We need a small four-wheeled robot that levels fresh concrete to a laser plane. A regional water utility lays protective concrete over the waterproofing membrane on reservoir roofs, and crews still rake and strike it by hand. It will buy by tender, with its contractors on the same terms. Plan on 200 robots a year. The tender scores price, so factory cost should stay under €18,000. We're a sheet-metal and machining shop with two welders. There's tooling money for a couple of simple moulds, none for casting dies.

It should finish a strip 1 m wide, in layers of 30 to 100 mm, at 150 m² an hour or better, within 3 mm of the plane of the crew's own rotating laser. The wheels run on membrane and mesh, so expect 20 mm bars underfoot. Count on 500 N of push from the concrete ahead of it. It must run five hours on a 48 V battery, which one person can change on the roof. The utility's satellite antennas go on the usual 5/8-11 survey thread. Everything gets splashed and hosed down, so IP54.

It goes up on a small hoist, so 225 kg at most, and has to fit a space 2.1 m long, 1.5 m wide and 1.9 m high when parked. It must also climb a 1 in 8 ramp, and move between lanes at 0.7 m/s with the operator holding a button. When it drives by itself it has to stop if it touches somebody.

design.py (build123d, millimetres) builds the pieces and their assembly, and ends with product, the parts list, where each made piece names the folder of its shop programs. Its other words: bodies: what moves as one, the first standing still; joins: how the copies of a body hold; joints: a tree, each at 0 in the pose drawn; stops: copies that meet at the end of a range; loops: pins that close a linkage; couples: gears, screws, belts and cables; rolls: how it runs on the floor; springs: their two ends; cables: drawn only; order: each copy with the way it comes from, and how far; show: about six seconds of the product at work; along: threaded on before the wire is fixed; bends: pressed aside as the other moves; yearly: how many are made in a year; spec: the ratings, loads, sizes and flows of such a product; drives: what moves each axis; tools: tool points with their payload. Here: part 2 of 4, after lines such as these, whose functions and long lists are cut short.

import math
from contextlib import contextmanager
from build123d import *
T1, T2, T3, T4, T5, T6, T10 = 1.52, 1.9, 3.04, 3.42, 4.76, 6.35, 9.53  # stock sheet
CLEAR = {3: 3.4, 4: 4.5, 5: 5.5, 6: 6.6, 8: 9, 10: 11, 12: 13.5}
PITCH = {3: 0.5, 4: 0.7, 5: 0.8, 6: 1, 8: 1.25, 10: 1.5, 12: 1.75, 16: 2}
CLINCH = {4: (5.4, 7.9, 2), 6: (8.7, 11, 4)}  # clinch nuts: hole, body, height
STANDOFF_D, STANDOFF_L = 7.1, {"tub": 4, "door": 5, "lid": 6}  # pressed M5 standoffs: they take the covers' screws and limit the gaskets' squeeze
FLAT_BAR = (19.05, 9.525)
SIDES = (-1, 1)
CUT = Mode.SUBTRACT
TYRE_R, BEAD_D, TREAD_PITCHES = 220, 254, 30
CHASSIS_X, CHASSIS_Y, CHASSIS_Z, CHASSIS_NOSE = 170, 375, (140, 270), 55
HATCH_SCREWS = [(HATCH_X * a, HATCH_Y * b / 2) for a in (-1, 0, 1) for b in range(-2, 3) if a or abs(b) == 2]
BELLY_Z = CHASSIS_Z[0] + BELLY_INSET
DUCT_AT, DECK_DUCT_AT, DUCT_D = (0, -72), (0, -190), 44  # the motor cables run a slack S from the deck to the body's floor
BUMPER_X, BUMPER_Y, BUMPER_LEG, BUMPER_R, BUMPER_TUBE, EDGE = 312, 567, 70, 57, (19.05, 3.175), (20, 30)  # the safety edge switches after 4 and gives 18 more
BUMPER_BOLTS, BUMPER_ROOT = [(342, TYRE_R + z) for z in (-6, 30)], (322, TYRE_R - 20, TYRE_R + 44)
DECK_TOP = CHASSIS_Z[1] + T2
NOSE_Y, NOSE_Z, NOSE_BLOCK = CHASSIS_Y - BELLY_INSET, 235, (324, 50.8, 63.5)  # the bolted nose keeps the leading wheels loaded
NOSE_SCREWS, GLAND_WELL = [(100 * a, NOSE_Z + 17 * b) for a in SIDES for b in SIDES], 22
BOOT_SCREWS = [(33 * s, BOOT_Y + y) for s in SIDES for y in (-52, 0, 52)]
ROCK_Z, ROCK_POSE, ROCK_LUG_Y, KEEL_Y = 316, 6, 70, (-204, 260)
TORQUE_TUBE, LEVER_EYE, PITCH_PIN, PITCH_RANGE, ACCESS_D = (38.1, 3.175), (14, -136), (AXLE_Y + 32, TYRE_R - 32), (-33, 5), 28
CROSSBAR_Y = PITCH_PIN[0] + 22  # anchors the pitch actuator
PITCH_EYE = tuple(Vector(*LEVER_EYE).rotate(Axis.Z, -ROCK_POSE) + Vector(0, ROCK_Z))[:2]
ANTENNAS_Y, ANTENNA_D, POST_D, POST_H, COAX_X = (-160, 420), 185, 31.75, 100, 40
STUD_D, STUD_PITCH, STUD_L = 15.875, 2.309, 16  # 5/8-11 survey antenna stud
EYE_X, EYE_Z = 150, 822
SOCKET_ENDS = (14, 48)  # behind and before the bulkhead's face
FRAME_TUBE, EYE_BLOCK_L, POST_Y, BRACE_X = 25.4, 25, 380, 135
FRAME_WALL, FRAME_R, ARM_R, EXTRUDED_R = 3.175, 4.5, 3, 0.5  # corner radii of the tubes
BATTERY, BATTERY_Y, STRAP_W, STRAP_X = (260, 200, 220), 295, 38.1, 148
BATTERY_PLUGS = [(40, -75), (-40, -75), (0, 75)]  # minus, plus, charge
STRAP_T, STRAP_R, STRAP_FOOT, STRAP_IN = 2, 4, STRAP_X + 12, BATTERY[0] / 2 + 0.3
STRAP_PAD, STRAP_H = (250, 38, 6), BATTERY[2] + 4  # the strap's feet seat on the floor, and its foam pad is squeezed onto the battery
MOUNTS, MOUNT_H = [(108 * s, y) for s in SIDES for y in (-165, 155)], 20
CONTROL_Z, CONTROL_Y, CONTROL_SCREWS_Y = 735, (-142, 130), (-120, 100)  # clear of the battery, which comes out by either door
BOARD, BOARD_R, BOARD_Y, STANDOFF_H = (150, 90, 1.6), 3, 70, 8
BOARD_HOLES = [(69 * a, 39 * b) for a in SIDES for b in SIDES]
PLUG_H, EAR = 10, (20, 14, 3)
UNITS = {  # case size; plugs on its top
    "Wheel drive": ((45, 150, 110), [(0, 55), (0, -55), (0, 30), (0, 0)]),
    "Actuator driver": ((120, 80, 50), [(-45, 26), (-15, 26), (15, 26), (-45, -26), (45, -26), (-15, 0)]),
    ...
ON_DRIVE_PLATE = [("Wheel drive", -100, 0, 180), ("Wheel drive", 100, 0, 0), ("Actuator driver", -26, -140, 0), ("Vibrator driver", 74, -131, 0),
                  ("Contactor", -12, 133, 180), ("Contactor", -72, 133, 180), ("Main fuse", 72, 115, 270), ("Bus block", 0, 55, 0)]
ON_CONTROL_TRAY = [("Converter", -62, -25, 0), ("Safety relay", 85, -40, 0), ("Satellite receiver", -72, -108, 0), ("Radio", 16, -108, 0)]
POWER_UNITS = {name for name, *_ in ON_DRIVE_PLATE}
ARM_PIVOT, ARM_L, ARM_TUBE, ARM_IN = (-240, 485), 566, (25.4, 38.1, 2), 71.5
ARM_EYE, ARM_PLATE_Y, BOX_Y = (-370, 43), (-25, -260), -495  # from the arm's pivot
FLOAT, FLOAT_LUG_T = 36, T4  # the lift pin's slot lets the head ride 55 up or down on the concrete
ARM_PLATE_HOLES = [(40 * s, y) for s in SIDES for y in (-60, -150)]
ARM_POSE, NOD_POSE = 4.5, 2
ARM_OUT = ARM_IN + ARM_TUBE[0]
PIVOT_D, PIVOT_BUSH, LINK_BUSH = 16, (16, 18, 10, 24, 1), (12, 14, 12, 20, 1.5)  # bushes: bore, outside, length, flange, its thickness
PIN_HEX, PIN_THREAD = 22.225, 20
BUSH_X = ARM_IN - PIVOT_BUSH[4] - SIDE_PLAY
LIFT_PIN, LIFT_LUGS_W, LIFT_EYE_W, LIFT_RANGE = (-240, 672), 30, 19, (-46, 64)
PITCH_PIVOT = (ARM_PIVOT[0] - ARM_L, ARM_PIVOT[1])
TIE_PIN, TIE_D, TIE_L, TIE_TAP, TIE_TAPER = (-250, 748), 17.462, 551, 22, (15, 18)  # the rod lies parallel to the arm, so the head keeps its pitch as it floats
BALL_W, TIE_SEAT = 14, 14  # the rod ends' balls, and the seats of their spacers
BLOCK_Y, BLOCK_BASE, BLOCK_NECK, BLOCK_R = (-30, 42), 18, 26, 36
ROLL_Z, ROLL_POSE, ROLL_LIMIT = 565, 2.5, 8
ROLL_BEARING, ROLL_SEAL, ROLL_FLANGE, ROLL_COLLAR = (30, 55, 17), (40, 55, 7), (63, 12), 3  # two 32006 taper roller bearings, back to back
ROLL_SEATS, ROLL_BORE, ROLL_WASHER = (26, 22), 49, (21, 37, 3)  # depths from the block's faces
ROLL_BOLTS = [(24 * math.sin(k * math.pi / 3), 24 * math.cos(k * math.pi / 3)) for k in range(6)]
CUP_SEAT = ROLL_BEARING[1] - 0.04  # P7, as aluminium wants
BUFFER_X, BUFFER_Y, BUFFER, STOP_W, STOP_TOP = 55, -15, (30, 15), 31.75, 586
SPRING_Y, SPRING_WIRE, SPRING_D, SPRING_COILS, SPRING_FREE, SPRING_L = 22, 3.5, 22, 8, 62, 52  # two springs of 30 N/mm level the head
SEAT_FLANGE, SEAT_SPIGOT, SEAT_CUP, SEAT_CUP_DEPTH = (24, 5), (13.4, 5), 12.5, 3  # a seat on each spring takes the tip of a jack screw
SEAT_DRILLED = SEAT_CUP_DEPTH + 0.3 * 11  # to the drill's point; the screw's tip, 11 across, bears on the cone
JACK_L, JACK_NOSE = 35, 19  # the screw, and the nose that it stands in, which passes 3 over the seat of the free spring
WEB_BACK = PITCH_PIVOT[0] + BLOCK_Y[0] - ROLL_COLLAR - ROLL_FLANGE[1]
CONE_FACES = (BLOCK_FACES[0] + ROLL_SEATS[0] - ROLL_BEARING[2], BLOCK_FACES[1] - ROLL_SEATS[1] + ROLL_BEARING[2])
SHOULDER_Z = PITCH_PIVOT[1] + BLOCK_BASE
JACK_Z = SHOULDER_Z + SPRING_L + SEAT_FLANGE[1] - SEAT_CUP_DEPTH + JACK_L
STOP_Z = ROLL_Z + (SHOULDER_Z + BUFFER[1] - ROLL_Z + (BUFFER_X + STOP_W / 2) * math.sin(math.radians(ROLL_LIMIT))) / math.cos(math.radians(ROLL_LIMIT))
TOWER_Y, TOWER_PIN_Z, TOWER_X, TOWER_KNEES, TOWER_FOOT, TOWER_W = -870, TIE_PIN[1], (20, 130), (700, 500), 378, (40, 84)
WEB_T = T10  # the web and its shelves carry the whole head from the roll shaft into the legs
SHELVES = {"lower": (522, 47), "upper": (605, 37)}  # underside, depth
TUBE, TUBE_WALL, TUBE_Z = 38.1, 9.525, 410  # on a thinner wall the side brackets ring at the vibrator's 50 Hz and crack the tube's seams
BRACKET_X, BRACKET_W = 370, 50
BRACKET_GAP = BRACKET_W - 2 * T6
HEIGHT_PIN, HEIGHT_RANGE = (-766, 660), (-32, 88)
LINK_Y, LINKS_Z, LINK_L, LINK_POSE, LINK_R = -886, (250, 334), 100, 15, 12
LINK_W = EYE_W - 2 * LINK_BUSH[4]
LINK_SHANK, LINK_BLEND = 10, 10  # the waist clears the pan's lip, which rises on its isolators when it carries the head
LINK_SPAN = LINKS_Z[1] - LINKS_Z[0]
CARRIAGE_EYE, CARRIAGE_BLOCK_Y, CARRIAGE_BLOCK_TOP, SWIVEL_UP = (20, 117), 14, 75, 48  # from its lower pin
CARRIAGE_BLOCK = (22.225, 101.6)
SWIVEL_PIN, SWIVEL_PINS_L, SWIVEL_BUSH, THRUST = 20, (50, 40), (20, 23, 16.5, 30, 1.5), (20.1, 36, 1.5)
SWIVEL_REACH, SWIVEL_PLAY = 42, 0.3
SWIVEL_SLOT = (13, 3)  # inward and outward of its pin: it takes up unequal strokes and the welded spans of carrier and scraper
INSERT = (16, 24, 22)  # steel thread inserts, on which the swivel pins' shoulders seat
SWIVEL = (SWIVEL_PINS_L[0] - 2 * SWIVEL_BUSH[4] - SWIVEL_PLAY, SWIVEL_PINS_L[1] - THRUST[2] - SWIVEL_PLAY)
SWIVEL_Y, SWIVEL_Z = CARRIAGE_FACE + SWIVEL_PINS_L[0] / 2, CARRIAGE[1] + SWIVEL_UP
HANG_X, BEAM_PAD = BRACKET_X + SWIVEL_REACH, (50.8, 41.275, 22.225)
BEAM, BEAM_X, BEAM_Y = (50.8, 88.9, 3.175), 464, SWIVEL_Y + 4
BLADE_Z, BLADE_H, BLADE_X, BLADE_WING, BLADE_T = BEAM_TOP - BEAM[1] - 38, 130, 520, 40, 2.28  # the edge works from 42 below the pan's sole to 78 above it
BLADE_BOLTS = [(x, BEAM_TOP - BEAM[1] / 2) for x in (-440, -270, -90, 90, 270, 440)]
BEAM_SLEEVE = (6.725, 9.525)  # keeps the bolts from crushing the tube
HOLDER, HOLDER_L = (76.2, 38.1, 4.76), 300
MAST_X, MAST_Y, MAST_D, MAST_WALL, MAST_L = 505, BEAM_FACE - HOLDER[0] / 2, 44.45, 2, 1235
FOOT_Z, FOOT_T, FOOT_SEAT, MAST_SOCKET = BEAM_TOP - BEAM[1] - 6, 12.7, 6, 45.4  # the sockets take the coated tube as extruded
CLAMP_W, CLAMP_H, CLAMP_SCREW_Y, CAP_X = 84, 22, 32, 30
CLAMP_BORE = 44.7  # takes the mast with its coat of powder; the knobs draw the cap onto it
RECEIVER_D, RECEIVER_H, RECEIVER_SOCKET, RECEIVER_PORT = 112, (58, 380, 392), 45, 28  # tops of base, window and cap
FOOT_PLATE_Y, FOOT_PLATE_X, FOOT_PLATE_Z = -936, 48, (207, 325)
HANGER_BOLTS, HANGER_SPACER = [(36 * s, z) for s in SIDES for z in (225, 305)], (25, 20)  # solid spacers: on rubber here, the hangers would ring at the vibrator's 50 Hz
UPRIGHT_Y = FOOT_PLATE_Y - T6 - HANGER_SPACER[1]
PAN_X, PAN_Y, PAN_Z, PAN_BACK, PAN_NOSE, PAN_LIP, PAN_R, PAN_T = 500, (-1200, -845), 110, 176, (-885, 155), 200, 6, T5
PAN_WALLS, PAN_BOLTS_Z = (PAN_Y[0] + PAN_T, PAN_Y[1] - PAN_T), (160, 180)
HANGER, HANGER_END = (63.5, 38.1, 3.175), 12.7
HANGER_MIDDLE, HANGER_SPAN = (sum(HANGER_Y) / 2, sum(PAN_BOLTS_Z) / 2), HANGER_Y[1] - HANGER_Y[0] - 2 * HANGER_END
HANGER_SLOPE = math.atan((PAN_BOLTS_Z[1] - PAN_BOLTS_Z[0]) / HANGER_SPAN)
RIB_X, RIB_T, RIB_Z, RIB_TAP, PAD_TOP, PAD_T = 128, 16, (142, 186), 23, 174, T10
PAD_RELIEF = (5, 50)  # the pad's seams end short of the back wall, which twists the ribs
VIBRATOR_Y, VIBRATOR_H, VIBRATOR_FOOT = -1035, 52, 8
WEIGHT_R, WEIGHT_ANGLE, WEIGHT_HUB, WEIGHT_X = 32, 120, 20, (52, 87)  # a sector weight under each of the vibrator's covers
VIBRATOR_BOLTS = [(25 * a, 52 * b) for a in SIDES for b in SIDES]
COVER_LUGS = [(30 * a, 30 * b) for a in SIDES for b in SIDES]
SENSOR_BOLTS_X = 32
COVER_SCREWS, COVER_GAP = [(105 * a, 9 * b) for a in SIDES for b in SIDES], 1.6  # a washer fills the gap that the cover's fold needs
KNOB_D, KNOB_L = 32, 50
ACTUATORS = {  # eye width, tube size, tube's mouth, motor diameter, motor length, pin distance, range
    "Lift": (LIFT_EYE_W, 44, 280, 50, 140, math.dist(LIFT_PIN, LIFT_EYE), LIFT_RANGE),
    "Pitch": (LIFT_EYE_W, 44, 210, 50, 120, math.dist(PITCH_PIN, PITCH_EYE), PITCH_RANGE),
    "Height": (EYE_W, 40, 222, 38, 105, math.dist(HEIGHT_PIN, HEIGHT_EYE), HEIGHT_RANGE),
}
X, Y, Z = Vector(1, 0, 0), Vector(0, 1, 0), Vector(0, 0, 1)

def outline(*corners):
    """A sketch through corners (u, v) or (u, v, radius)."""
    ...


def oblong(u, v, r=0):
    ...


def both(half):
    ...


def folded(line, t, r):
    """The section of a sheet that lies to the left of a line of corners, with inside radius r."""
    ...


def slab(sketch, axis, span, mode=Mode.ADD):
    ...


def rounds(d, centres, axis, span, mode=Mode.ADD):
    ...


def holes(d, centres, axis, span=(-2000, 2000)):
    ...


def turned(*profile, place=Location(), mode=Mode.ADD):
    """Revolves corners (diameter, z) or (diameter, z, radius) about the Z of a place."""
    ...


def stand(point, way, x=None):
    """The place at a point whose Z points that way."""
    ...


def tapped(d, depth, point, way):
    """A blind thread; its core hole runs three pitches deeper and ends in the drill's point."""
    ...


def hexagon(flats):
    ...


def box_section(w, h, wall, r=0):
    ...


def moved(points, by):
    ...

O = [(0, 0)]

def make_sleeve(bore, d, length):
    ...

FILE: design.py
def make_antenna_base():
    with BuildPart() as part:
        turned((STUD_D, 0), (44, 0), (48, 12), (130, 20, 60), (ANTENNA_D, 37), (ANTENNA_D, 41), (0, 41), (0, STUD_L + 3), (STUD_D, STUD_L + 3))
        rounds(14, [(COAX_X, 0)], Z, (-12, 20))
    return part.part


def make_antenna_dome():
    with BuildPart() as part:
        with BuildSketch(Plane.XZ):
            with BuildLine():
                Polyline((0, 76), (0, 41), (ANTENNA_D / 2, 41), (ANTENNA_D / 2, 47))
                Spline((ANTENNA_D / 2, 47), (60, 66), (0, 76), tangents=((-0.6, 0.8), (-1, 0)))
            make_face()
        revolve(axis=Axis.Z)
    return part.part


def make_panel_body(d, h, behind):
    """A lamp's or button's collar, with its M22 x 1.5 neck and the contacts behind it."""
    with BuildPart() as part:
        turned((0, -behind), (20, -behind), (20, -14), (22, -14), (22, 0), (d, 0), (d, h, min(h / 2, 2)), (0, h))
    return part.part


def make_lamp_dome():
    with BuildPart() as part:
        turned((0, 14), (54, 14), (54, 52, 26), (0, 52))
    return part.part


def make_stop_cap():
    with BuildPart() as part:
        turned((0, 3), (28, 3), (28, 20), (40, 20), (40, 34, 8), (0, 34))
    return part.part


def make_reset_button():
    with BuildPart() as part:
        add(make_panel_body(28, 4, 40))
        turned((0, 4), (20, 4), (20, 7, 1), (0, 7))
    return part.part


def make_key_knob():
    with BuildPart() as part:
        turned((0, 3), (30, 3), (28, 16, 2), (0, 16))
        slab(oblong(both(2), both(12), 1.5), Z, (16, 36))
    return part.part


def make_charge_socket():
    with BuildPart() as part:
        slab(oblong(both(50), both(30), 8), Z, (0, 4))
        turned((0, -14), (22, -14), (22, 0), (44, 0), (44, 18, 3), (0, 18))
    return part.part


def make_lifting_eye():
    with BuildPart() as part:  # DIN 580 M12
        turned((0, -20), (12, -20), (12, 0), (30, 0), (28, 9), (0, 9))
        with Locations((0, 0, 27)):
            Torus(21, 6, rotation=(0, 90, 0))
    return part.part


def make_whip():
    with BuildPart() as part:
        turned((0, -8), (6, -8), (6, 0), (11, 0), (11, 20), (8, 24), (6, 95, 2), (0, 95))
    return part.part


def make_socket(d):
    back, tail = SOCKET_ENDS
    with BuildPart() as part:
        turned((0, -back), (d, -back), (d, 0), (d + 6, 0), (d + 6, 20), (d + 2, 22), (d + 2, 38), (d - 5, tail), (0, tail))
        slab(hexagon(d + 7), Z, (0, 5))
    return part.part


# ---------------------------------------------------------------- electrics

def make_battery():
    w, length, h = BATTERY
    with BuildPart() as part:
        slab(oblong(both(w / 2), both(length / 2), 10), Z, (0, h))
        fillet(part.edges().group_by(Axis.Z)[-1], STRAP_R)
        rounds(20, BATTERY_PLUGS, Z, (h, h + PLUG_H))
        for y in both(50):  # handles
            slab(folded([(50, h), (50, h + 24), (-50, h + 24), (-50, h)], 6, 4), Y, (y - 8, y + 8))
    return part.part


def make_battery_strap():
    x, foot, h = STRAP_IN, STRAP_FOOT, STRAP_H
    with BuildPart() as part:
        slab(folded([(-foot, 0), (-x, 0), (-x, h), (x, h), (x, 0), (foot, 0)], STRAP_T, STRAP_R), Y, both(STRAP_W / 2))
        holes(CLEAR[6], [(x, 0) for x in both(STRAP_X)], Z)
    return part.part


def make_strap_pad():
    with BuildPart() as part:
        Box(*STRAP_PAD, align=(Align.CENTER, Align.CENTER, Align.MAX))
    return part.part


def make_battery_stop():
    with BuildPart() as part:
        slab(oblong(both(FLAT_BAR[1] / 2), (0, FLAT_BAR[0])), X, both(BATTERY[0] / 2 - 30))
    return part.part


def unit_screws(name):
    """A power unit is screwed down from above by two ears, the others from beneath."""
    w, length, _ = UNITS[name][0]
    if name in POWER_UNITS:
        return [(s * (w + EAR[1]) / 2, 0) if w > length else (0, s * (length + EAR[1]) / 2) for s in SIDES]
    return [(s * (w / 2 - 8), s * (length / 2 - 8)) for s in SIDES]


def make_unit(name):
    """A cased electrical unit: ribbed, with its plugs on top."""
    (w, length, h), plugs = UNITS[name]
    with BuildPart() as part:
        slab(oblong(both(w / 2), both(length / 2), 3), Z, (0, h))
        with Locations((w / 2, 0, h / 2 + 5)), GridLocations(1, 10, 1, int(length / 10) - 2):
            Box(6, 4, h - 10, mode=CUT)
        for x, y in plugs:
            slab(outline((x - 7, y - 6), (x + 7, y - 6), (x + 7, y + 3), (x + 4, y + 6), (x - 7, y + 6)), Z, (h, h + PLUG_H))
        if name == "Wheel drive":
            rounds(16, [(y, 80) for y in both(20)], X, (-w / 2 - PLUG_H, 0))
        if name in POWER_UNITS:
            halves = (w / 2 + EAR[1], EAR[0] / 2) if w > length else (EAR[0] / 2, length / 2 + EAR[1])
            slab(oblong(*map(both, halves), 3), Z, (0, EAR[2]))
        holes(CLEAR[4] if name in POWER_UNITS else 4, unit_screws(name), Z, (0, 9))
    return part.part


def screw_spots(units):
    return [tuple(Vector(p).rotate(Axis.Z, turn) + (x, y))[:2] for name, x, y, turn in units for p in unit_screws(name)]


def make_drive_plate():
    with BuildPart() as part:
        slab(oblong(both(128), (-187, 177), 8), Z, (0, T3))
        holes(DUCT_D, [DUCT_AT], Z)
        holes(CLEAR[6], MOUNTS, Z)
        holes(CLINCH[4][0], screw_spots(ON_DRIVE_PLATE), Z)
    return part.part


def make_control_tray():
    x, edge, top = EYE_X - FRAME_TUBE / 2 - 3, EYE_X + 12, EYE_Z + FRAME_TUBE / 2 - CONTROL_Z
    with BuildPart() as part:
        slab(folded([(-edge, top), (-x, top), (-x, 0), (x, 0), (x, top), (edge, top)], T2, 2), Y, CONTROL_Y)
        holes(CLEAR[5], [(x, y) for x in both(EYE_X) for y in CONTROL_SCREWS_Y], Z)
        holes(CLEAR[4], screw_spots(ON_CONTROL_TRAY), Z)
        holes(4.2, moved(BOARD_HOLES, (0, BOARD_Y)), Z)
    return part.part


def make_control_board():
    with BuildPart() as part:
        with BuildSketch():
            RectangleRounded(*BOARD[:2], BOARD_R)
            with Locations(BOARD_HOLES):
                Circle(1.6, mode=CUT)
        extrude(amount=BOARD[2])
    return part.part


def make_mount(d, h, thread, below, above):
    """A rubber mount with a stud (+) or a tapped hole (-) of that length at each end."""
    with BuildPart() as part:
        turned((0, 0), (d, 0), (d, 2), (d - 3, h / 2, h), (d, h - 2), (d, h), (0, h))
        for length, face, way in ((below, 0, -1), (above, h, 1)):
            rounds(thread, O, Z, (face, face + way * length), Mode.ADD if length > 0 else CUT)
    return part.part


def make_junction_box():
    with BuildPart() as part:
        slab(oblong(both(45), both(27), 6), Z, (-70, 0))
        slab(outline((-27, -70), (27, -70), (10, -105, 5), (-27, -105, 5)), X, both(39))
        rounds(16, [(0, -45)], X, both(60))
        rounds(9, [(0, -18)], X, both(47))  # screw heads
        rounds(20, [(0, -30)], Y, (0, 45))
        rounds(16, [(x, -10) for x in both(20)], Z, (-118, -100))
        holes(5, [(x, 0) for x in both(30)], Z, (-10, 0))
    return part.part


def make_tilt_sensor():
    with BuildPart() as part:
        slab(oblong(both(SENSOR_BOLTS_X + 9), both(19), 5), Z, (-6, 0))
        slab(oblong(both(23), both(19), 4), Z, (-24, -6))
        rounds(12, [(0, -15)], Y, (0, 32))
        holes(CLEAR[5], [(x, 0) for x in both(SENSOR_BOLTS_X)], Z)
    return part.part


# ---------------------------------------------------------------- arm and actuators

def make_arm_rail():
    w, h, wall = ARM_TUBE
    end = math.sqrt((h / 2) ** 2 - (h / 2 - wall) ** 2)
    with BuildPart() as part:
        slab(box_section(w, h, wall, ARM_R), Y, (end - ARM_L, -end))
        holes(h, [(0, 0), (-ARM_L, 0)], X)
        holes(4, [(0, -60)], Z, (-h, 0))  # weld vent
    return part.part


def make_arm_eye():
    w, d, _ = ARM_TUBE
    with BuildPart() as part:
        turned((PIVOT_D + 1, 0), (d, 0), (d, w), (PIVOT_D + 1, w), (PIVOT_D, w - 0.5), (PIVOT_D, 0.5))
    return part.part


def make_arm_crossbar():
    w, h, wall = ARM_TUBE
    with BuildPart() as part:
        slab(box_section(h, w, wall, ARM_R), X, both(ARM_IN))
        holes(4, [(45, 0)], Z, (-h, 0))  # weld vent
    return part.part


def make_arm_plate():
    with BuildPart() as part:
        slab(oblong(both(ARM_OUT - 6), ARM_PLATE_Y[::-1], 5), Z, (0, T2))
        slab(oblong(both(ARM_IN - 8), (ARM_PLATE_Y[1] - 60, ARM_PLATE_Y[1] + 60), 50), Z, (0, T2), CUT)
        holes(8, ARM_PLATE_HOLES, Z)  # for cable ties
    return part.part


def make_arm_lug():
    """The lift pin pulls on the slot's near end to carry the head, and slides free in it while the pan rests on the concrete."""
    base, r, slot = ARM_TUBE[0] / 2 - ARM_EYE[1], 15, 10.25 / 2
    with BuildPart() as part:
        slab(outline((17, base), (17, r, 12), (-FLOAT - r, r, 12), (-FLOAT - r, -11, 12), (-17, base)), X, both(FLOAT_LUG_T / 2))
        slab(oblong((-FLOAT - 5, 5), both(slot), 5), X, both(FLOAT_LUG_T), CUT)
    return part.part


def make_box_plate():
    with BuildPart() as part:
        with BuildSketch():
            RectangleRounded(2 * ARM_OUT - 12, 50, 4)
            with GridLocations(60, 1, 2, 1):
                Circle(CLEAR[5] / 2, mode=CUT)
        extrude(amount=T3)
    return part.part


def make_pivot_pin(span=2 * ARM_OUT):
    d, length = PIVOT_D - 0.05, span - 0.3
    end = length + PIN_THREAD
    with BuildPart() as part:
        slab(hexagon(PIN_HEX), Z, (-7, 0))
        turned((0, 0), (d, 0), (d, length - 0.5), (d - 1, length), (12, length), (12, end - 1.3), (9.4, end), (0, end))
    return part.part


def make_rock_pin():
    return make_pivot_pin(2 * CHASSIS_X)


def make_actuator(kind):
    """The case: Z runs from its pin along the rod, and the motor lies on the +Y side."""
    eye, tube, mouth, motor, motor_l, pins, (back, out) = ACTUATORS[kind]
    half, off = tube / 2, (tube + motor) / 2 + 3
    with BuildPart() as part:
        slab(outline((-10, -10, 10), (10, -10, 10), (10, 24), (-10, 24)), X, both(eye / 2))
        slab(oblong(both(max(half + 2, motor / 2)), (-half - 2, off + motor / 2 + 1), 10), Z, (22, 54))
        slab(oblong(both(half), both(half), 10), Z, (54, mouth - 8))
        rounds(tube - 4, O, Z, (mouth - 8, mouth))  # wiper cap
        rounds(motor, [(0, off)], Z, (54, 54 + motor_l))
        if kind == "Lift":
            for s in SIDES:
                slab(oblong((s * (half - 1.5), s * half), both(3)), Z, (54, mouth - 8), CUT)  # grooves for the limit switches
            slab(oblong(both(half + 1), both(half + 1), 11), Z, (130, 142))  # their band clamp
            slab(oblong(both(6), (-half - 9, -half), 2), Z, (124, 148))
        if kind == "Height":
            rounds(14, [(0, 38)], Y, (off, off + motor / 2 + PLUG_H))
        else:
            rounds(14, [(0, off)], Z, (54 + motor_l, 54 + motor_l + PLUG_H))
        holes(10, O, X)
        holes(20.1, O, Z, (70, mouth))
        holes(28.1, O, Z, (60, 80 + out - back))
    return part.part


def actuator_plug(kind, out=0):
    _, tube, _, motor, motor_l, _, _ = ACTUATORS[kind]
    off = (tube + motor) / 2 + 3
    return (0, off + motor / 2 + PLUG_H + out, 38) if kind == "Height" else (0, off, 54 + motor_l + PLUG_H + out)


def make_actuator_rod(kind):
    eye, _, _, _, _, pins, (back, _) = ACTUATORS[kind]
    with BuildPart() as part:
        turned((0, 60 - back), (28, 60 - back), (28, 80 - back), (20, 80 - back), (20, pins - 20), (16, pins - 16), (16, pins - 4), (0, pins - 4))
        slab(oblong(both(10.5), (pins - 10.5, pins + 10.5), 10.5), X, both(eye / 2))
        holes(10, [(0, pins)], X)
    return part.part


def make_tie_rod():
    (tip, run), end = TIE_TAPER, TIE_L / 2
    with BuildPart() as part:
        turned((0, -end), (tip, -end), (TIE_D, run - end), (TIE_D, end - run), (tip, end), (0, end))
        for s in SIDES:
            tapped(10, TIE_TAP, (0, 0, s * TIE_L / 2), Z * -s)
    return part.part


def make_rod_end():
    with BuildPart() as part:  # ISO 12240-4 series K, M10
        rounds(28, O, X, both(5.25))
        rounds(10, O, Z, (11, 48))
        Sphere(9.55, mode=CUT)
    return part.part


def make_rod_end_ball():
    with BuildPart() as part:
        Sphere(9.5)
        Box(BALL_W, 20, 20, mode=Mode.INTERSECT)
        holes(10, O, X)
    return part.part


def make_rod_end_spacer():
    """Pressed into the fork from outside until flush; its tapered nose leads the ball in, with 0.25 to spare."""
    d, length = TIE_SEAT + 0.05, TOWER_X[0] - BALL_W / 2 - 0.25
    with BuildPart() as part:
        turned((10.2, 0), (d, 0), (d, T6 + 1), (12.4, length), (10.2, length))
    return part.part


def make_pitch_block():
    up, seat = ROLL_Z - PITCH_PIVOT[1], CUP_SEAT
    half = [(BUSH_X, -BLOCK_BASE), (BUSH_X, BLOCK_BASE), (BLOCK_NECK, BLOCK_BASE, 10), (BLOCK_R, up - 20, 40), (BLOCK_R, up + BLOCK_R, BLOCK_R)]
    with BuildPart() as part:
        slab(outline(*half, *[(-c[0], *c[1:]) for c in half[::-1]]), Y, BLOCK_Y)
        holes(ROLL_BORE, [(0, up)], Y)
        for s, y, depth in zip(SIDES, BLOCK_Y, ROLL_SEATS):
            turned((0, 0), (seat + 1, 0), (seat, 0.5), (seat, depth), (0, depth), place=stand((0, y, up), Y * -s), mode=CUT)
        holes(PIVOT_BUSH[1], O, X)
        for x in both(BUFFER_X):
            for y in (BUFFER_Y, SPRING_Y):
                tapped(8, 14, (x, y, BLOCK_BASE), -Z)
    return part.part


def make_roll_shaft():
    (flange, thick), d, collar = ROLL_FLANGE, ROLL_BEARING[0] + 0.01, ROLL_SEAL[0]
    seat, end = (y - WEB_BACK for y in CONE_FACES)
    with BuildPart() as part:
        turned((0, -WEB_T), (19, -WEB_T), (19.96, 0.5 - WEB_T), (19.96, 0), (flange, 0), (flange, thick - 0.5), (flange - 1, thick), (collar, thick), (collar, seat - 1), (collar - 2, seat),
               (d, seat), (d, end - 1.5), (d - 1, end - 1), (17.6, end - 1), (17.6, end + 1), (20, end + 1), (20, end + 14.8), (17.6, end + 16), (0, end + 16))
        holes(6, ROLL_BOLTS, Z)
    return part.part


def make_roll_cap():
    d = ROLL_BEARING[1] + 0.2
    with BuildPart() as part:
        turned((d - 2, -4), (d, -4), (d, 0), (d + 4, 0), (d + 4, 1), (d - 6, 1), (d - 10, 14, 3), (0, 14), (0, 13), (d - 12, 13, 2), (d - 8, 0), (d - 2, 0))
    return part.part


def spring_length(side):
    lean = math.radians(ROLL_POSE)
    edge = side * BUFFER_X - SPRING_D / 2
    return ROLL_Z - SHOULDER_Z - (ROLL_Z - SHOULDER_Z - SPRING_L) / math.cos(lean) + edge * math.tan(lean)


def make_roll_spring(side):
    return make_sleeve(SPRING_D - 2 * SPRING_WIRE, SPRING_D, spring_length(side))


def make_left_roll_spring():
    return make_roll_spring(-1)


def make_right_roll_spring():
    return make_roll_spring(1)


def make_spring_seat():
    (flange, thick), (spigot, length) = SEAT_FLANGE, SEAT_SPIGOT
    apex = thick - SEAT_DRILLED
    with BuildPart() as part:
        turned((0, -length), (spigot - 2, -length), (spigot, 1 - length), (spigot, 0), (flange, 0), (flange, thick), (SEAT_CUP, thick), (SEAT_CUP, apex + 0.3 * SEAT_CUP), (0, apex))
    return part.part


def make_buffer():
    d, h = BUFFER
    with BuildPart() as part:
        turned((0, -12), (8, -12), (8, 0), (d, 0), (d, h), (0, h))
    return part.part


# ---------------------------------------------------------------- carrier

def leg_inside(z):
    """The inner face of a tower leg's slant."""
    (x0, x1), (z0, z1) = TOWER_X, TOWER_KNEES
    return x0 + (x1 - x0) * (z0 - z) / (z0 - z1) - T6 * math.hypot(x1 - x0, z0 - z1) / (z0 - z1)


def make_tower_leg():
    (x0, x1), (z0, z1), (top, low) = TOWER_X, TOWER_KNEES, (w / 2 for w in TOWER_W)
    slant = Vector(x1 - x0, 0, z1 - z0)
    with BuildPart() as part:
        slab(folded([(x1, TOWER_FOOT), (x1, z1), (x0, z0), (x0, TOWER_PIN_Z + top)], T6, 10), Y, both(low))
        face = Plane((x0, 0, z0), x_dir=Y, z_dir=Y.cross(slant))
        for s in SIDES:
            extrude(face * outline((s * top, -100), (s * top, 10), (s * low, slant.length - 10), (s * 50, slant.length - 10), (s * 50, -100)), 60, both=True, mode=CUT)
        fillet(part.edges().filter_by(Axis.X).group_by(Axis.Z)[-1], top - 0.5)
        fillet(part.edges().filter_by(Axis.X).group_by(Axis.Z)[0], 10)
        slab(oblong(both(TUBE / 2 + 0.15), (TUBE_Z - TUBE / 2 - 0.15, TUBE_Z + TUBE / 2 + 0.15)), X, (0, x1), CUT)
        holes(TIE_SEAT, [(0, TOWER_PIN_Z)], X)
    return part.part


def make_tower_web():
    low, high = SHELVES["lower"][0] - 5, SHELVES["upper"][0] + T6 + 5
    with BuildPart() as part:
        slab(outline(*[(s * leg_inside(z), z - ROLL_Z) for s, z in ((-1, low), (1, low), (1, high), (-1, high))]), Y, (-WEB_T, 0))
        holes(20, O, Y)
        holes(CLEAR[6], ROLL_BOLTS, Y)
    return part.part


def make_shelf(which):
    z, depth = SHELVES[which]
    with BuildPart() as part:
        slab(oblong(both(leg_inside(z + T6)), (-depth, 0)), Z, (0, T6))
    return part.part


def make_lower_shelf():
    return make_shelf("lower")


def make_upper_shelf():
    return make_shelf("upper")


def make_stop_block():
    """A gusset on the web: its heel meets the buffer, and its nose carries the screw that jacks the spring down."""
    heel, spring = (PITCH_PIVOT[0] + y - WEB_BACK for y in (BUFFER_Y + BUFFER[0] / 2, SPRING_Y))
    under, nose = JACK_Z - JACK_NOSE, spring + SPRING_D / 2 + 3
    with BuildPart() as part:
        slab(outline((0, STOP_Z), (heel, STOP_Z, 2), (heel, under, 10), (nose, under, 2), (nose, JACK_Z, 2), (heel - 10, JACK_Z, 12), (0, STOP_TOP)), X, both(STOP_W / 2))
        holes(12, [(0, spring)], Z)
    return part.part


def make_cross_tube():
    with BuildPart() as part:
        slab(box_section(TUBE, TUBE, TUBE_WALL, EXTRUDED_R), X, both(BRACKET_X + BRACKET_GAP / 2))
        holes(CLEAR[5], [(x, 0) for x in both(SENSOR_BOLTS_X)], Z)
        holes(CLEAR[6], COVER_SCREWS, Y)
    return part.part


def make_sensor_cover():
    half = TUBE / 2
    with BuildPart() as part:
        slab(folded([(-half - COVER_GAP, -half - 14), (-half - COVER_GAP, half), (half, half)], T1, COVER_GAP), X, both(TOWER_X[1] - T6 - 8))
        holes(CLEAR[5], [(x, 0) for x in both(SENSOR_BOLTS_X)], Z)
        holes(CLEAR[6], COVER_SCREWS, Y)
    return part.part

def make_cheek(inner):
    y, z = HEIGHT_PIN
    with BuildPart() as part:
        slab(outline((y + 13, z - 13, 12), (y + 13, z + 12, 12), (-836, 691, 14), (-921, 502, 40), (-921, 372, 20), (FOOT_PLATE_Y, 350, 10), (FOOT_PLATE_Y, 226, 6),
                     (-868, 226, 16), (-832, 373, 60), (-834, 575, 60), (-815, z - 13, 18)), X, both(T6 / 2))
        holes(10, [HEIGHT_PIN], X)
        holes(12, [(LINK_Y, z) for z in LINKS_Z], X)
        half = TUBE / 2 + 0.15
        if inner:
            slab(oblong((TOWER_Y - half, TOWER_Y + half), (TUBE_Z - half, TUBE_Z + half)), X, both(T6), CUT)
        else:
            for z in (TUBE_Z - half + 1, TUBE_Z + half - 1):  # plug weld slots
                slab(oblong((TOWER_Y - 16, TOWER_Y + 16), (z - 3.5, z + 3.5), 3.5), X, both(T6), CUT)
    return part.part


def make_inner_cheek():
    return make_cheek(True)


def make_outer_cheek():
    return make_cheek(False)


def make_bracket_web():
    with BuildPart() as part:
        Box(BRACKET_GAP, T6, 130)
    return part.part


def make_foot_plate():
    with BuildPart() as part:
        slab(oblong(both(FOOT_PLATE_X), FOOT_PLATE_Z, 8), Y, (-T6, 0))
        holes(CLEAR[6], HANGER_BOLTS, Y)
    return part.part


# ---------------------------------------------------------------- scraper

def make_link():
    eyes = [(0, 0), (LINK_L, 0)]
    with BuildPart() as part:
        with BuildSketch() as sketch:
            with Locations(*eyes):
                Circle(LINK_R)
            with Locations((LINK_L / 2, 0)):
                Rectangle(LINK_L, LINK_SHANK)
            fillet(sketch.vertices().filter_by_position(Axis.X, 0, LINK_L), LINK_BLEND)
        extrude(amount=LINK_W / 2, both=True)
        holes(LINK_BUSH[1], eyes, Z)
        chamfer(part.edges(Select.LAST).filter_by(GeomType.CIRCLE), 0.3)
    return part.part


def make_carriage_cheek():
    y, z = CARRIAGE_EYE
    with BuildPart() as part:
        slab(outline((-18, -22, 10), (10, -55, 6), (y + 13, -55, 4), (y + 13, z + 14, 12), (y - 16, z + 14, 12), (-18, LINK_SPAN + 14, 12)), X, both(T6 / 2))
        holes(12, [(0, 0), (0, LINK_SPAN)], X)
        holes(10, [CARRIAGE_EYE], X)
    return part.part


def make_carriage_block():
    with BuildPart() as part:
        slab(oblong(both(BRACKET_GAP / 2), (CARRIAGE_BLOCK_Y, CARRIAGE_BLOCK_Y + CARRIAGE_BLOCK[0])), Z, (CARRIAGE_BLOCK_TOP - CARRIAGE_BLOCK[1], CARRIAGE_BLOCK_TOP))
        holes(INSERT[1], [(0, SWIVEL_UP)], Y)
    return part.part


def make_swivel(inward=0, outward=0):
    """Turns on the carriage about Y; the scraper hangs from its upright hole, which on one side is a slot."""
    r = (SWIVEL_PIN + 0.1) / 2
    with BuildPart() as part:
        slab(oblong((-19, SWIVEL_REACH + 21), both(SWIVEL[0] / 2), 6), Z, both(SWIVEL[1] / 2))
        holes(SWIVEL_BUSH[1], O, Y)
        slab(oblong((SWIVEL_REACH - inward - r, SWIVEL_REACH + outward + r), both(r), r), Z, both(SWIVEL[1]), CUT)
    return part.part


def make_slotted_swivel():
    return make_swivel(*SWIVEL_SLOT)


def make_scraper_beam():
    with BuildPart() as part:
        slab(box_section(*BEAM, EXTRUDED_R), X, both(BEAM_X))
        holes(CLEAR[6], [(x, 0) for x, _ in BLADE_BOLTS], Y)
        holes(BEAM_SLEEVE[1] + 0.175, [(x, 0) for x, _ in BLADE_BOLTS], Y, (-BEAM[0], 0))
        holes(17, [(x, SWIVEL_Y - BEAM_Y) for x in both(HANG_X)], Z, (0, BEAM[1]))
    return part.part


def make_beam_sleeve():
    return make_sleeve(*BEAM_SLEEVE, BEAM[0] - BEAM[2])


def make_beam_pad():
    with BuildPart() as part:
        Box(*BEAM_PAD, align=(Align.CENTER, Align.CENTER, Align.MIN))
        holes(INSERT[1], O, Z)
    return part.part


def make_blade():
    with BuildPart() as part:
        slab(folded([(-BLADE_X - BLADE_WING, BLADE_WING), (-BLADE_X, 0), (BLADE_X, 0), (BLADE_X + BLADE_WING, BLADE_WING)], BLADE_T, 3), Z, (0, BLADE_H))
        for x, z in moved(BLADE_BOLTS, (0, -BLADE_Z)):
            slab(oblong((x - 3.3, x + 3.3), (z - 7, z + 7), 3.3), Y, both(T6), CUT)
    return part.part


def make_mast_holder():
    w, leg, wall = HOLDER
    with BuildPart() as part:
        slab(oblong((0, leg), both(w / 2)), Z, (0, HOLDER_L))
        slab(oblong((wall, leg), both(w / 2 - wall)), Z, (0, HOLDER_L), CUT)
    return part.part


def make_mast_foot():
    half, back = HOLDER[0] / 2, BEAM_X - MAST_X
    with BuildPart() as part:
        slab(outline((back, -half), (half, -half, half), (half, half, half), (back, half)), Z, (0, FOOT_T))
        holes(MAST_SOCKET, O, Z, (FOOT_T - FOOT_SEAT, FOOT_T))
        holes(20, O, Z)  # drain
    return part.part


def make_clamp_half(far, hole):
    near = math.copysign(1, far)
    with BuildPart() as part:
        slab(outline((near, -CLAMP_W / 2), (far, -CLAMP_W / 2, 3), (far, CLAMP_W / 2, 3), (near, CLAMP_W / 2)), Z, (0, CLAMP_H))
        holes(CLAMP_BORE, O, Z)
        holes(hole, [(y, CLAMP_H / 2) for y in both(CLAMP_SCREW_Y)], X)
    return part.part


def make_clamp_saddle():
    return make_clamp_half(BEAM_X - MAST_X, 8)


def make_clamp_cap():
    return make_clamp_half(CAP_X, CLEAR[8])


def make_star_knob():
    with BuildPart() as part:
        turned((0, 10), (KNOB_D, 10), (KNOB_D, 20, 3), (0, 20))
        with PolarLocations(KNOB_D / 2 + 1.5, 7):
            Cylinder(4.5, 50, mode=CUT)
        turned((0, -KNOB_L), (7, -KNOB_L), (8, 0.5 - KNOB_L), (8, 0), (14, 0), (16, 10), (0, 10))
    return part.part


def make_mast():
    return make_sleeve(MAST_D - 2 * MAST_WALL, MAST_D, MAST_L)


def make_receiver_base():
    bore, top = MAST_SOCKET, RECEIVER_H[0]
    with BuildPart() as part:
        turned((bore, 0), (64, 0), (64, 6), (RECEIVER_D - 8, 6, 4), (RECEIVER_D, top), (0, top), (0, RECEIVER_SOCKET), (bore, RECEIVER_SOCKET))
        turned((0, 45), (22, 45), (22, 75), (18, 78), (18, 100), (12, 110), (0, 110), place=stand((0, 0, RECEIVER_PORT), X))  # plug
        holes(8, [(0, RECEIVER_PORT)], X, (-RECEIVER_D, 0))
    return part.part


def make_receiver_window():
    return make_sleeve(RECEIVER_D - 8, RECEIVER_D, RECEIVER_H[1] - RECEIVER_H[0])


def make_receiver_cap():
    """The cap, on the column of light sensors that stands inside the window."""
    base, window, top = RECEIVER_H
    with BuildPart() as part:
        turned((0, base), (70, base), (70, window), (RECEIVER_D + 2, window), (RECEIVER_D + 2, top, 5), (0, top))
    return part.part


def make_clamp_lever():
    with BuildPart() as part:
        turned((0, 0), (8, 0), (8, 50), (18, 50), (18, 74, 4), (0, 74))
        slab(outline((-6, 58), (-6, 72), (24, 86, 20), (68, 90, 3), (68, 82, 3), (26, 76, 20)), Y, both(5))
    return part.part


# ---------------------------------------------------------------- vibrating plate

def pan_line():
    return [(PAN_Y[0], PAN_BACK), (PAN_Y[0], PAN_Z), (PAN_NOSE[0], PAN_Z), (PAN_Y[1], PAN_NOSE[1]), (PAN_Y[1], PAN_LIP)]


def make_pan():
    with BuildPart() as part:
        slab(folded(pan_line(), PAN_T, PAN_R), X, both(PAN_X))
        for outside, inside, z in zip(PAN_Y, PAN_WALLS, PAN_BOLTS_Z):
            holes(CLEAR[8], [(s * x, z) for s in SIDES for x in (RIB_X, BRACKET_X)], Y, (outside, inside))
    return part.part


def make_pan_end():
    line = pan_line()
    with BuildPart() as part:
        slab(outline(line[0], *[(*p, PAN_R + PAN_T) for p in line[1:-1]], line[-1], (PAN_NOSE[0], PAN_LIP, 20), (PAN_NOSE[0] - 110, PAN_BACK, 20)), X, both(T4 / 2))
    return part.part


def hanger_top(y):
    return HANGER_MIDDLE[1] + (y - HANGER_MIDDLE[0]) * math.tan(HANGER_SLOPE) + HANGER[1] / 2 / math.cos(HANGER_SLOPE)


def make_hanger_bar():
    """Rises toward the nose; its ends are mitred to stand upright."""
    half, h = HANGER_SPAN / 2 / math.cos(HANGER_SLOPE), HANGER[1]
    lean = h * math.tan(HANGER_SLOPE)
    with BuildPart() as part:
        slab(box_section(*HANGER, EXTRUDED_R), Y, both(half + lean))
        slab(outline((-half - lean, -h), (half - lean, -h), (half + lean, h), (lean - half, h)), X, both(HANGER[0]), Mode.INTERSECT)
        holes(5, [(0, 12 - half)], Z, (-h, 0))  # vent and drain
    return part.part


def make_hanger_end():
    with BuildPart() as part:
        Box(HANGER[0], HANGER_END, HANGER[1])
        holes(8, O, Y)
    return part.part


def make_hanger_upright():
    foot = hanger_top(UPRIGHT_Y)
    with BuildPart() as part:
        slab(outline((-28, foot), (28, foot), (FOOT_PLATE_X, FOOT_PLATE_Z[0], 8), (FOOT_PLATE_X, FOOT_PLATE_Z[1], 8),
                     (-FOOT_PLATE_X, FOOT_PLATE_Z[1], 8), (-FOOT_PLATE_X, FOOT_PLATE_Z[0], 8)), Y, (-T6, 0))
        holes(CLEAR[6], HANGER_BOLTS, Y)
    return part.part


def make_hanger_gusset():
    root, toe, top = UPRIGHT_Y - T6, UPRIGHT_Y - T6 - 110, FOOT_PLATE_Z[1] - 8
    with BuildPart() as part:
        slab(outline((root, hanger_top(root)), (root, top), (root - 24, top, 6), (toe, hanger_top(toe) + 8), (toe, hanger_top(toe))), X, both(T6 / 2))
    return part.part


def make_hanger_spacer():
    return make_sleeve(CLEAR[6], *HANGER_SPACER)


def make_pad_rib():
    """Spans the pan from wall to wall, clear of the sole, and stands as a rim above the pad."""
    (back, front), (under, top) = PAN_WALLS, RIB_Z
    with BuildPart() as part:
        slab(outline((back, PAD_TOP), (back, under), (front - 30, under, 12), (front, PAN_NOSE[1] + 7), (front, PAN_LIP - 3), (back + 20, top, 6)), X, both(RIB_T / 2))
        for y, z, way in zip(PAN_WALLS, PAN_BOLTS_Z, (Y, -Y)):
            tapped(8, RIB_TAP, (0, y, z), way)
    return part.part


def make_vibrator_pad():
    x, (gap, run) = RIB_X - RIB_T / 2, PAD_RELIEF
    half = [(x - gap, PAN_WALLS[0] + gap, 3), (x - gap, PAN_Y[0] + run - 3 * gap, 10), (x, PAN_Y[0] + run), (x, PAN_NOSE[0] + 5)]
    with BuildPart() as part:
        slab(outline(*half, *[(-c[0], *c[1:]) for c in half[::-1]]), Z, (-PAD_T, 0))
        holes(8, moved(VIBRATOR_BOLTS, (0, VIBRATOR_Y)), Z)
    return part.part


def make_vibrator():
    with BuildPart() as part:
        with BuildSketch(Plane.YZ):
            Circle(37)
            with PolarLocations(38, 18):
                Rectangle(10, 4)
        extrude(amount=50, both=True)
        slab(oblong(both(36), both(64), 8), Z, (-VIBRATOR_H, VIBRATOR_FOOT - VIBRATOR_H))
        slab(oblong(both(36), both(24)), Z, (-VIBRATOR_H, -30))
        with Locations(stand((0, 0, 0), (0, 0.8, 0.6), X)), Locations((0, 0, 40)):
            Box(44, 32, 16)  # terminal box
        turned((0, 48), (20, 48), (20, 58), (14, 60), (0, 60), place=stand((0, 0, 0), (0, 0.8, 0.6)))  # keyed plug
        for s in SIDES:
            rounds(11, COVER_LUGS, X, (38 * s, 50 * s))
        holes(12.1, O, X)
        holes(36.6, O, X, both(35.2))
        holes(CLEAR[8], VIBRATOR_BOLTS, Z)
    return part.part


def make_vibrator_cover():
    with BuildPart() as part:
        turned((70, 50), (82, 50), (82, 56), (76, 58), (74, 98, 10), (0, 98), (0, 95), (68, 95, 7))
        rounds(11, COVER_LUGS, Z, (50, 56))
        rounds(7, COVER_LUGS, Z, (56, 60))  # screw heads
    return part.part


def make_vibrator_rotor():
    with BuildPart() as part:
        rounds(12, O, X, both(88))
        rounds(36, O, X, both(35))
        for s in SIDES:
            span = [s * x for x in WEIGHT_X]
            rounds(WEIGHT_HUB, O, X, span)
            revolve(Rot(-90 - WEIGHT_ANGLE / 2, 0, 0) * oblong(span, (0, WEIGHT_R)), Axis.X, WEIGHT_ANGLE)
    return part.part


# ---------------------------------------------------------------- standard parts

SCREWS = {  # standard; head diameter or flats, and height
    "Cap screw": ("ISO4762", {3: (5.5, 3), 4: (7, 4), 5: (8.5, 5), 6: (10, 6), 8: (13, 8), 12: (18, 12)}),
    "Button screw": ("ISO7380", {4: (7.6, 2.2), 5: (9.5, 2.75), 6: (10.5, 3.3), 8: (14, 4.4)}),
    "Hex bolt": ("ISO4017", {5: (8, 3.5), 6: (10, 4), 8: (13, 5.3)}),
}
NUTS = {  # standard; flats, height of the hexagon, whole height
    "Locknut": ("ISO10511", {4: (7, 3.2, 5), 5: (8, 4.7, 6.2), 6: (10, 5.2, 7), 8: (13, 6.8, 9.2), 10: (16, 8.4, 11.4), 12: (18, 10.8, 14.4), 16: (24, 14.8, 19.6)}),
    "Thin nut": ("ISO4035", {10: (16, 5, 5), 12: (18, 6, 6)}),
}
WASHERS = {6: (6.4, 12, 1.6), 8: (8.4, 16, 1.6), 12: (13, 24, 2.5)}
SEALING_WASHER, SEALING_SET = (4, 9, 1.5), 1.2  # free, and its thickness under the screw
SHOULDERS = {10: (16, 7, 8, 13), 12: (18, 9, 10, 16), 20: (30, 14, 16, 22)}  # ISO 7379: head, its height, thread, its length


def make_screw(kind, d, length):
    head, h = SCREWS[kind][1][d]
    with BuildPart() as part:
        turned((0, -length), (d - 1, -length), (d, 0.5 - length), (d, 0), (0, 0))
        if kind == "Hex bolt":
            slab(hexagon(head), Z, (0, h))
        else:
            turned((0, 0), (head, 0), *([(head, 0.9 * h), (0.9 * head, h)] if kind == "Cap screw" else [(head, 0.15 * h), (0.75 * head, 0.75 * h, h), (0.42 * head, h)]), (0, h))
            slab(hexagon((0.75 if kind == "Cap screw" else 0.6) * d), Z, (0.45 * h, h), CUT)
    return part.part


def make_nut(kind, d):
    flats, h, whole = NUTS[kind][1][d]
    with BuildPart() as part:
        slab(hexagon(flats), Z, (0, h))
        turned((0, 0), (flats, 0), (1.16 * flats, 0.064 * flats), (1.16 * flats, h - 0.064 * flats), (flats, h), (0, h), mode=Mode.INTERSECT)
        if whole > h:
            turned((0, h), (0.94 * flats, h), (0.8 * flats, whole), (0, whole))
        holes(d, O, Z)
    return part.part


def make_bearing_nut():
    with BuildPart() as part:  # GUK 20 x 1.5
        turned((20, 0), (28, 0), (32, 1), (32, 7), (29, 9.6), (20, 9.6))
        with Locations((0, 0, 5)), PolarLocations(16, 4):
            Box(4, 4, 12, mode=CUT)
    return part.part


def make_clinch_nut(d):
    hole, body, h = CLINCH[d]
    with BuildPart() as part:
        turned((d, -0.9), (hole, -0.9), (hole, 0), (body, 0), (body, h), (d, h))
    return part.part


def make_clinch_stud(length, d=6):
    with BuildPart() as part:
        turned((0, 0), (d, 0), (d, length - 0.6), (d - 1.2, length), (0, length))
    return part.part


def make_thread_insert():
    bore, d, length = INSERT
    with BuildPart() as part:
        turned((bore, 0), (d, 0), (d, -length), (bore, -length))
    return part.part


def make_shoulder_screw(d, length):
    head, h, thread, tail = SHOULDERS[d]
    with BuildPart() as part:
        turned((0, -length - tail), (thread - 1, -length - tail), (thread, 0.5 - length - tail), (thread, -length), (d - 0.04, -length), (d - 0.04, 0), (head, 0), (head, h - 0.7), (head - 1.4, h), (0, h))
        slab(hexagon(d / 2), Z, (h / 2, h), CUT)
    return part.part


def make_bush(size):
    bore, d, length, flange, thick = size
    with BuildPart() as part:
        turned((bore + 0.04, thick), (flange, thick), (flange, 0), (d + 0.08, 0), (d + 0.08, thick - length + 0.5), (d - 0.5, thick - length), (bore + 0.04, thick - length))
    return part.part


def make_ring(size, outer):
    bore, d, width = size
    race = bore + 0.32 * (d - bore)
    return make_sleeve(race + 0.2, d, width) if outer else make_sleeve(bore, race, width)


def make_taper_ring(outer):
    """The cone's wide face is at z = 0; its rollers are drawn with it."""
    bore, d, width = ROLL_BEARING
    cup, wide, narrow = width - 13, d - 2.4, ROLL_BORE - 2
    with BuildPart() as part:
        if outer:
            turned((wide, cup), (d, cup), (d, width), (narrow, width))
        else:
            turned((bore, 0), (43, 0), (43, cup), (wide - 0.2, cup), (narrow - 0.2, width), (bore, width))
    return part.part


def make_seal(size):
    bore, d, width = size
    with BuildPart() as part:
        turned((d, 0), (d, width), (bore, width), (bore, width - 1), (bore + 2, width - 2), (bore, 2), (bore + 3, 1), (bore + 5, width - 2), (d - 4, width - 2), (d - 4, 0))
    return part.part


def make_gland():
    with BuildPart() as part:
        turned((0, -8), (12, -8), (12, 5.5), (16.7, 5.5), (16.7, 16), (12, 22), (0, 22))
        slab(hexagon(15), Z, (0, 3.5))
        holes(6.5, O, Z)
    return part.part


def make_stud():
    with BuildPart() as part:
        turned((0, -35), (6.8, -35), (8, -34.4), (8, 0), (0, 0))
    return part.part


# ---------------------------------------------------------------- putting it together

def about(pin, angle):
    """Raises the head's side about a pin (y, z)."""
    return Pos(0, *pin) * Rot(-angle, 0, 0) * Pos(0, -pin[0], -pin[1])


ROCKED, RAISED = about((0, ROCK_Z), ROCK_POSE), about(ARM_PIVOT, ARM_POSE)
NODDED = RAISED * about(PITCH_PIVOT, NOD_POSE - ARM_POSE)
ROLLED = NODDED * Pos(0, 0, ROLL_Z) * Rot(0, -ROLL_POSE, 0) * Pos(0, 0, -ROLL_Z)
HANDS = {-1: "left", 1: "right"}
ROLLING = ["head", "scraper", "vibrator rotor", *[f"{hand} {what}" for hand in HANDS.values() for what in ("upper link", "lower link", "carriage", "height case", "height rod", "swivel")]]
POSES = {**dict.fromkeys(("body", "lift case", "lift rod", "tie rod"), ROCKED), **dict.fromkeys(("arm", "float pin"), ROCKED * RAISED), "pitch block": ROCKED * NODDED, **dict.fromkeys(ROLLING, ROCKED * ROLLED)}
PLACES, BODIES, BODY_OF, STANDARD, JOINS, STEPS = {}, {"chassis": []}, {}, {}, [], [[]]


def posed(body):
    return POSES.get(body, Location())


def spot(body, point):
    return list((posed(body) * Pos(Vector(point))).position)


def heading(body, way):
    return list(Vector(spot(body, way)) - posed(body).position)


def place(piece, body, where=Location()):
    PLACES.setdefault(piece, []).append(posed(body) * where)
    copy = f"{piece}-{len(PLACES[piece])}"
    BODIES.setdefault(body, []).append(copy)
    BODY_OF[copy] = body
    return copy


def put(copies, *moves, body=None):
    """One step of the order: the moves lead from the copies' place outward."""
    ways = [Vector(heading(body or BODY_OF[copies[0]], m)) for m in moves]
    STEPS[-1].append({"put": list(copies), **({"path": [list(w) for w in ways]} if len(ways) > 1 else {"from": list(ways[0].normalized()), "travel": ways[0].length} if ways else {})})
    return copies


def fit(piece, body, where, *moves, **joined):
    """Places a copy, puts it in, and joins it: weld=[copies], press=[copies]."""
    copy = put([place(piece, body, where)], *moves)[0]
    JOINS.extend([copy, other, how] for how, others in joined.items() for other in others)
    return copy


def laid(piece, where, how, on):
    """A tape or a bead of sealant, applied where it lies."""
    copy = place(piece, "body", where)
    STEPS[-1].append({"put": [copy], "in_place": how})
    JOINS.extend([copy, other, "glue"] for other in on)


def pressed(piece, body, points, way, sheet, travel=5):
    JOINS.extend([copy, sheet, "press"] for copy in put([place(piece, body, stand(p, way)) for p in points], way * travel))


def standoffs(length, body, points, way, sheet):
    """Pressed in from the sheet's far face, where the points lie."""
    name = f"Standoff M5x{length}"
    STANDARD[name] = {"bought": f"STANDOFF M5x{length}"}
    pressed(name, body, points, way, sheet, -length - 2)


@contextmanager
def aside(name, *moves, body="body"):
    """What is put in meanwhile is built on the bench, and then fitted as one."""
    STEPS.append([])
    yield
    steps = STEPS.pop()
    STEPS[-1].append({"group": name, "steps": steps})
    put([f"@{name}"], *moves, body=body)


def screws(kind, d, length, body, points, way, *further):
    name = f"{kind} M{d}x{length}"
    STANDARD[name] = {"bought": f"{SCREWS[kind][0]} M{d}x{length}"}
    return put([place(name, body, stand(p, way)) for p in points], way * (length + 2), *further)


def nuts(kind, d, body, points, way, travel=20, *further, fine=""):
    name = f"{kind} M{d}"
    STANDARD[name] = {"bought": f"{NUTS[kind][0]} M{d}{fine}"}
    return put([place(name, body, stand(p, way)) for p in points], way * travel, *further)


def washers(d, body, points, way, travel=30, *further):
    name = f"Washer M{d}"
    STANDARD[name] = {"bought": f"ISO7089 M{d}"}
    return put([place(name, body, stand(p, way)) for p in points], way * travel, *further)


def thread(d, pitch, start, end, male=False):
    return {"male": male, "d": d, "pitch": pitch, "from": list(start), "to": list(end)}


def shoulder_screw(d, length, body, point, way, *further):
    name, (_, _, m, tail) = f"Shoulder screw {d}x{length}", SHOULDERS[d]
    STANDARD[name] = {"bought": f"shoulder screw ISO 7379 {d} x {length} M{m}, class 12.9, zinc flake coated, with locking patch", "material": "steel", "finish": "zinc steel",
                      "threads": [thread(m, PITCH[m], (0, 0, -length), (0, 0, -length - tail), True)]}
    return fit(name, body, stand(point, way), way * (length + tail + 2), *further)


def pinned(d, width, body, centre, way, *further):
    """A shoulder screw and its locknut through a pair of lugs."""
    shoulder_screw(d, int(width), body, Vector(centre) + way * (width / 2), way, *further)
    nuts("Locknut", SHOULDERS[d][2], body, [Vector(centre) - way * (width / 2)], -way, 20, *further)


def pivot_pin(piece, body, half, y, z):
    fit(piece, body, stand((half, y, z), -X), X * (2 * half + 30))
    washers(12, body, [(-half, y, z)], -X)
    nuts("Locknut", 12, body, [(-half - WASHERS[12][2], y, z)], -X, 25)


def bearing(number, size, inner_body, outer_body, where, move):
    rings = [place(f"Bearing {number} {ring}", body, where) for ring, body in (("inner", inner_body), ("outer", outer_body))]
    STANDARD.update({f"Bearing {number} {ring}": {"bought": f"BEARING {number}"} for ring in ("inner", "outer")})
    put(rings, move, body=outer_body)
    return rings


def taper_bearing(y, way, block):
    """Presses a roll bearing's cup that way into the block; gives its cone."""
    cone, cup = put([place(piece, body, stand((0, y, ROLL_Z), way)) for piece, body in (("Roll cone", "head"), ("Roll cup", "pitch block"))], way * -40, body="pitch block")
    JOINS.append([cup, block, "press"])
    return cone


def at(frame, *point):
    return (frame * Pos(*point)).position


def along(frame, way=Z):
    return at(frame, *way) - frame.position


def actuator_place(x, pin, eye, side=-X):
    return stand((x, *pin), Vector(0, eye[0] - pin[0], eye[1] - pin[1]), side)


# Screws in tapped holes are set with medium thread-locker.

# The chassis, welded
belly = fit("Chassis belly", "chassis", Location())
standoffs(STANDOFF_L["tub"], "chassis", [(*p, BELLY_Z + T2) for p in HATCH_SCREWS], -Z, belly)
pressed("Clinch nut M6", "chassis", [(x, NOSE_Y - T2, z) for x, z in NOSE_SCREWS], -Y, belly)
chassis_sides = {s: fit("Chassis side", "chassis", Pos(s * (CHASSIS_X - T5 / 2), 0, 0), X * 30 * s, weld=[belly]) for s in SIDES}
with aside("pitch anchor", Z * 130, body="chassis"):  # welded, and its lugs reamed in line, before it goes between the sides
    anchor = fit("Chassis crossbar", "chassis", Pos(0, CROSSBAR_Y + FRAME_TUBE / 2, PITCH_PIN[1]))
    for s in SIDES:
        fit("Pitch lug", "chassis", Pos(s * (LIFT_LUGS_W - T5) / 2, *PITCH_PIN), Y * -10, weld=[anchor])
JOINS += [[anchor, side, "weld"] for side in chassis_sides.values()]
with aside("deck", Z * 80, body="chassis"):
    deck = fit("Deck", "chassis", Pos(0, 0, CHASSIS_Z[1]))
    standoffs(STANDOFF_L["tub"], "chassis", [(*p, CHASSIS_Z[1]) for p in BOOT_SCREWS], Z, deck)
JOINS += [[deck, other, "weld"] for other in (belly, *chassis_sides.values())]
fit("Deck grommet", "chassis", Pos(*DECK_DUCT_AT, CHASSIS_Z[1]), Z * 20, snap=[deck])
boot = fit("Lever boot", "chassis", Pos(0, 0, DECK_TOP), Z * 20)
fit("Boot frame", "chassis", Pos(0, 0, CHASSIS_Z[1] + STANDOFF_L["tub"]), Z * 30)  # squeezes the boot's flange by a sixth
screws("Button screw", 5, 8, "chassis", [(*p, CHASSIS_Z[1] + STANDOFF_L["tub"] + T2) for p in BOOT_SCREWS], Z)
fit("Cable gland", "chassis", stand((0, NOSE_Y, NOSE_Z), Y), Y * 20)
nuts("Thin nut", 12, "chassis", [(0, NOSE_Y - T2, NOSE_Z)], -Y, 230, Z * -120, fine="x1.5")
fit("Nose block", "chassis", Pos(0, NOSE_Y, 0), Y * 40)
screws("Cap screw", 6, 60, "chassis", [(x, NOSE_Y + NOSE_BLOCK[1], z) for x, z in NOSE_SCREWS], Y)
with aside("bumper", Y * 110, body="chassis"):
    bumper = fit("Bumper", "chassis", Pos(0, BUMPER_Y, TYRE_R))
    for s in SIDES:
        fit("Bumper arm", "chassis", Pos(s * (CHASSIS_X + T6 / 2), 0, 0), Y * -20, weld=[bumper])
    pressed("Tube plug", "chassis", [(x, BUMPER_Y - BUMPER_LEG, TYRE_R) for x in both(BUMPER_X)], -Y, bumper, 20)
    fit("Safety edge", "chassis", Pos(0, BUMPER_Y, TYRE_R), Z * 30, glue=[bumper])
for s in SIDES:
    screws("Hex bolt", 8, 25, "chassis", [(s * (CHASSIS_X + T6), *p) for p in BUMPER_BOLTS], X * s)
    nuts("Locknut", 8, "chassis", [(s * (CHASSIS_X - T5), *p) for p in BUMPER_BOLTS], X * -s, 50, Y * -90, Z * -140)
PITCH_PLACE = actuator_place(0, PITCH_PIN, PITCH_EYE, X)
pitch_drive = put([place("Pitch actuator", "pitch case", PITCH_PLACE), place("Pitch rod", "pitch rod", PITCH_PLACE)], Y * -25, Z * -130)
shoulder_screw(10, LIFT_LUGS_W, "chassis", (LIFT_LUGS_W / 2, *PITCH_PIN), X, X * 12, Y * -30, Z * -100)
nuts("Locknut", 8, "chassis", [(-LIFT_LUGS_W / 2, *PITCH_PIN)], -X, 20, Y * -30, Z * -100)

# Four wheel drives; the gearmotors go in through the hatch
WHEELS = {f"{HANDS[s]} {end}": (s, e) for s in SIDES for e, end in ((-1, "trailing"), (1, "leading"))}
servos, wheel_parts = {}, {}
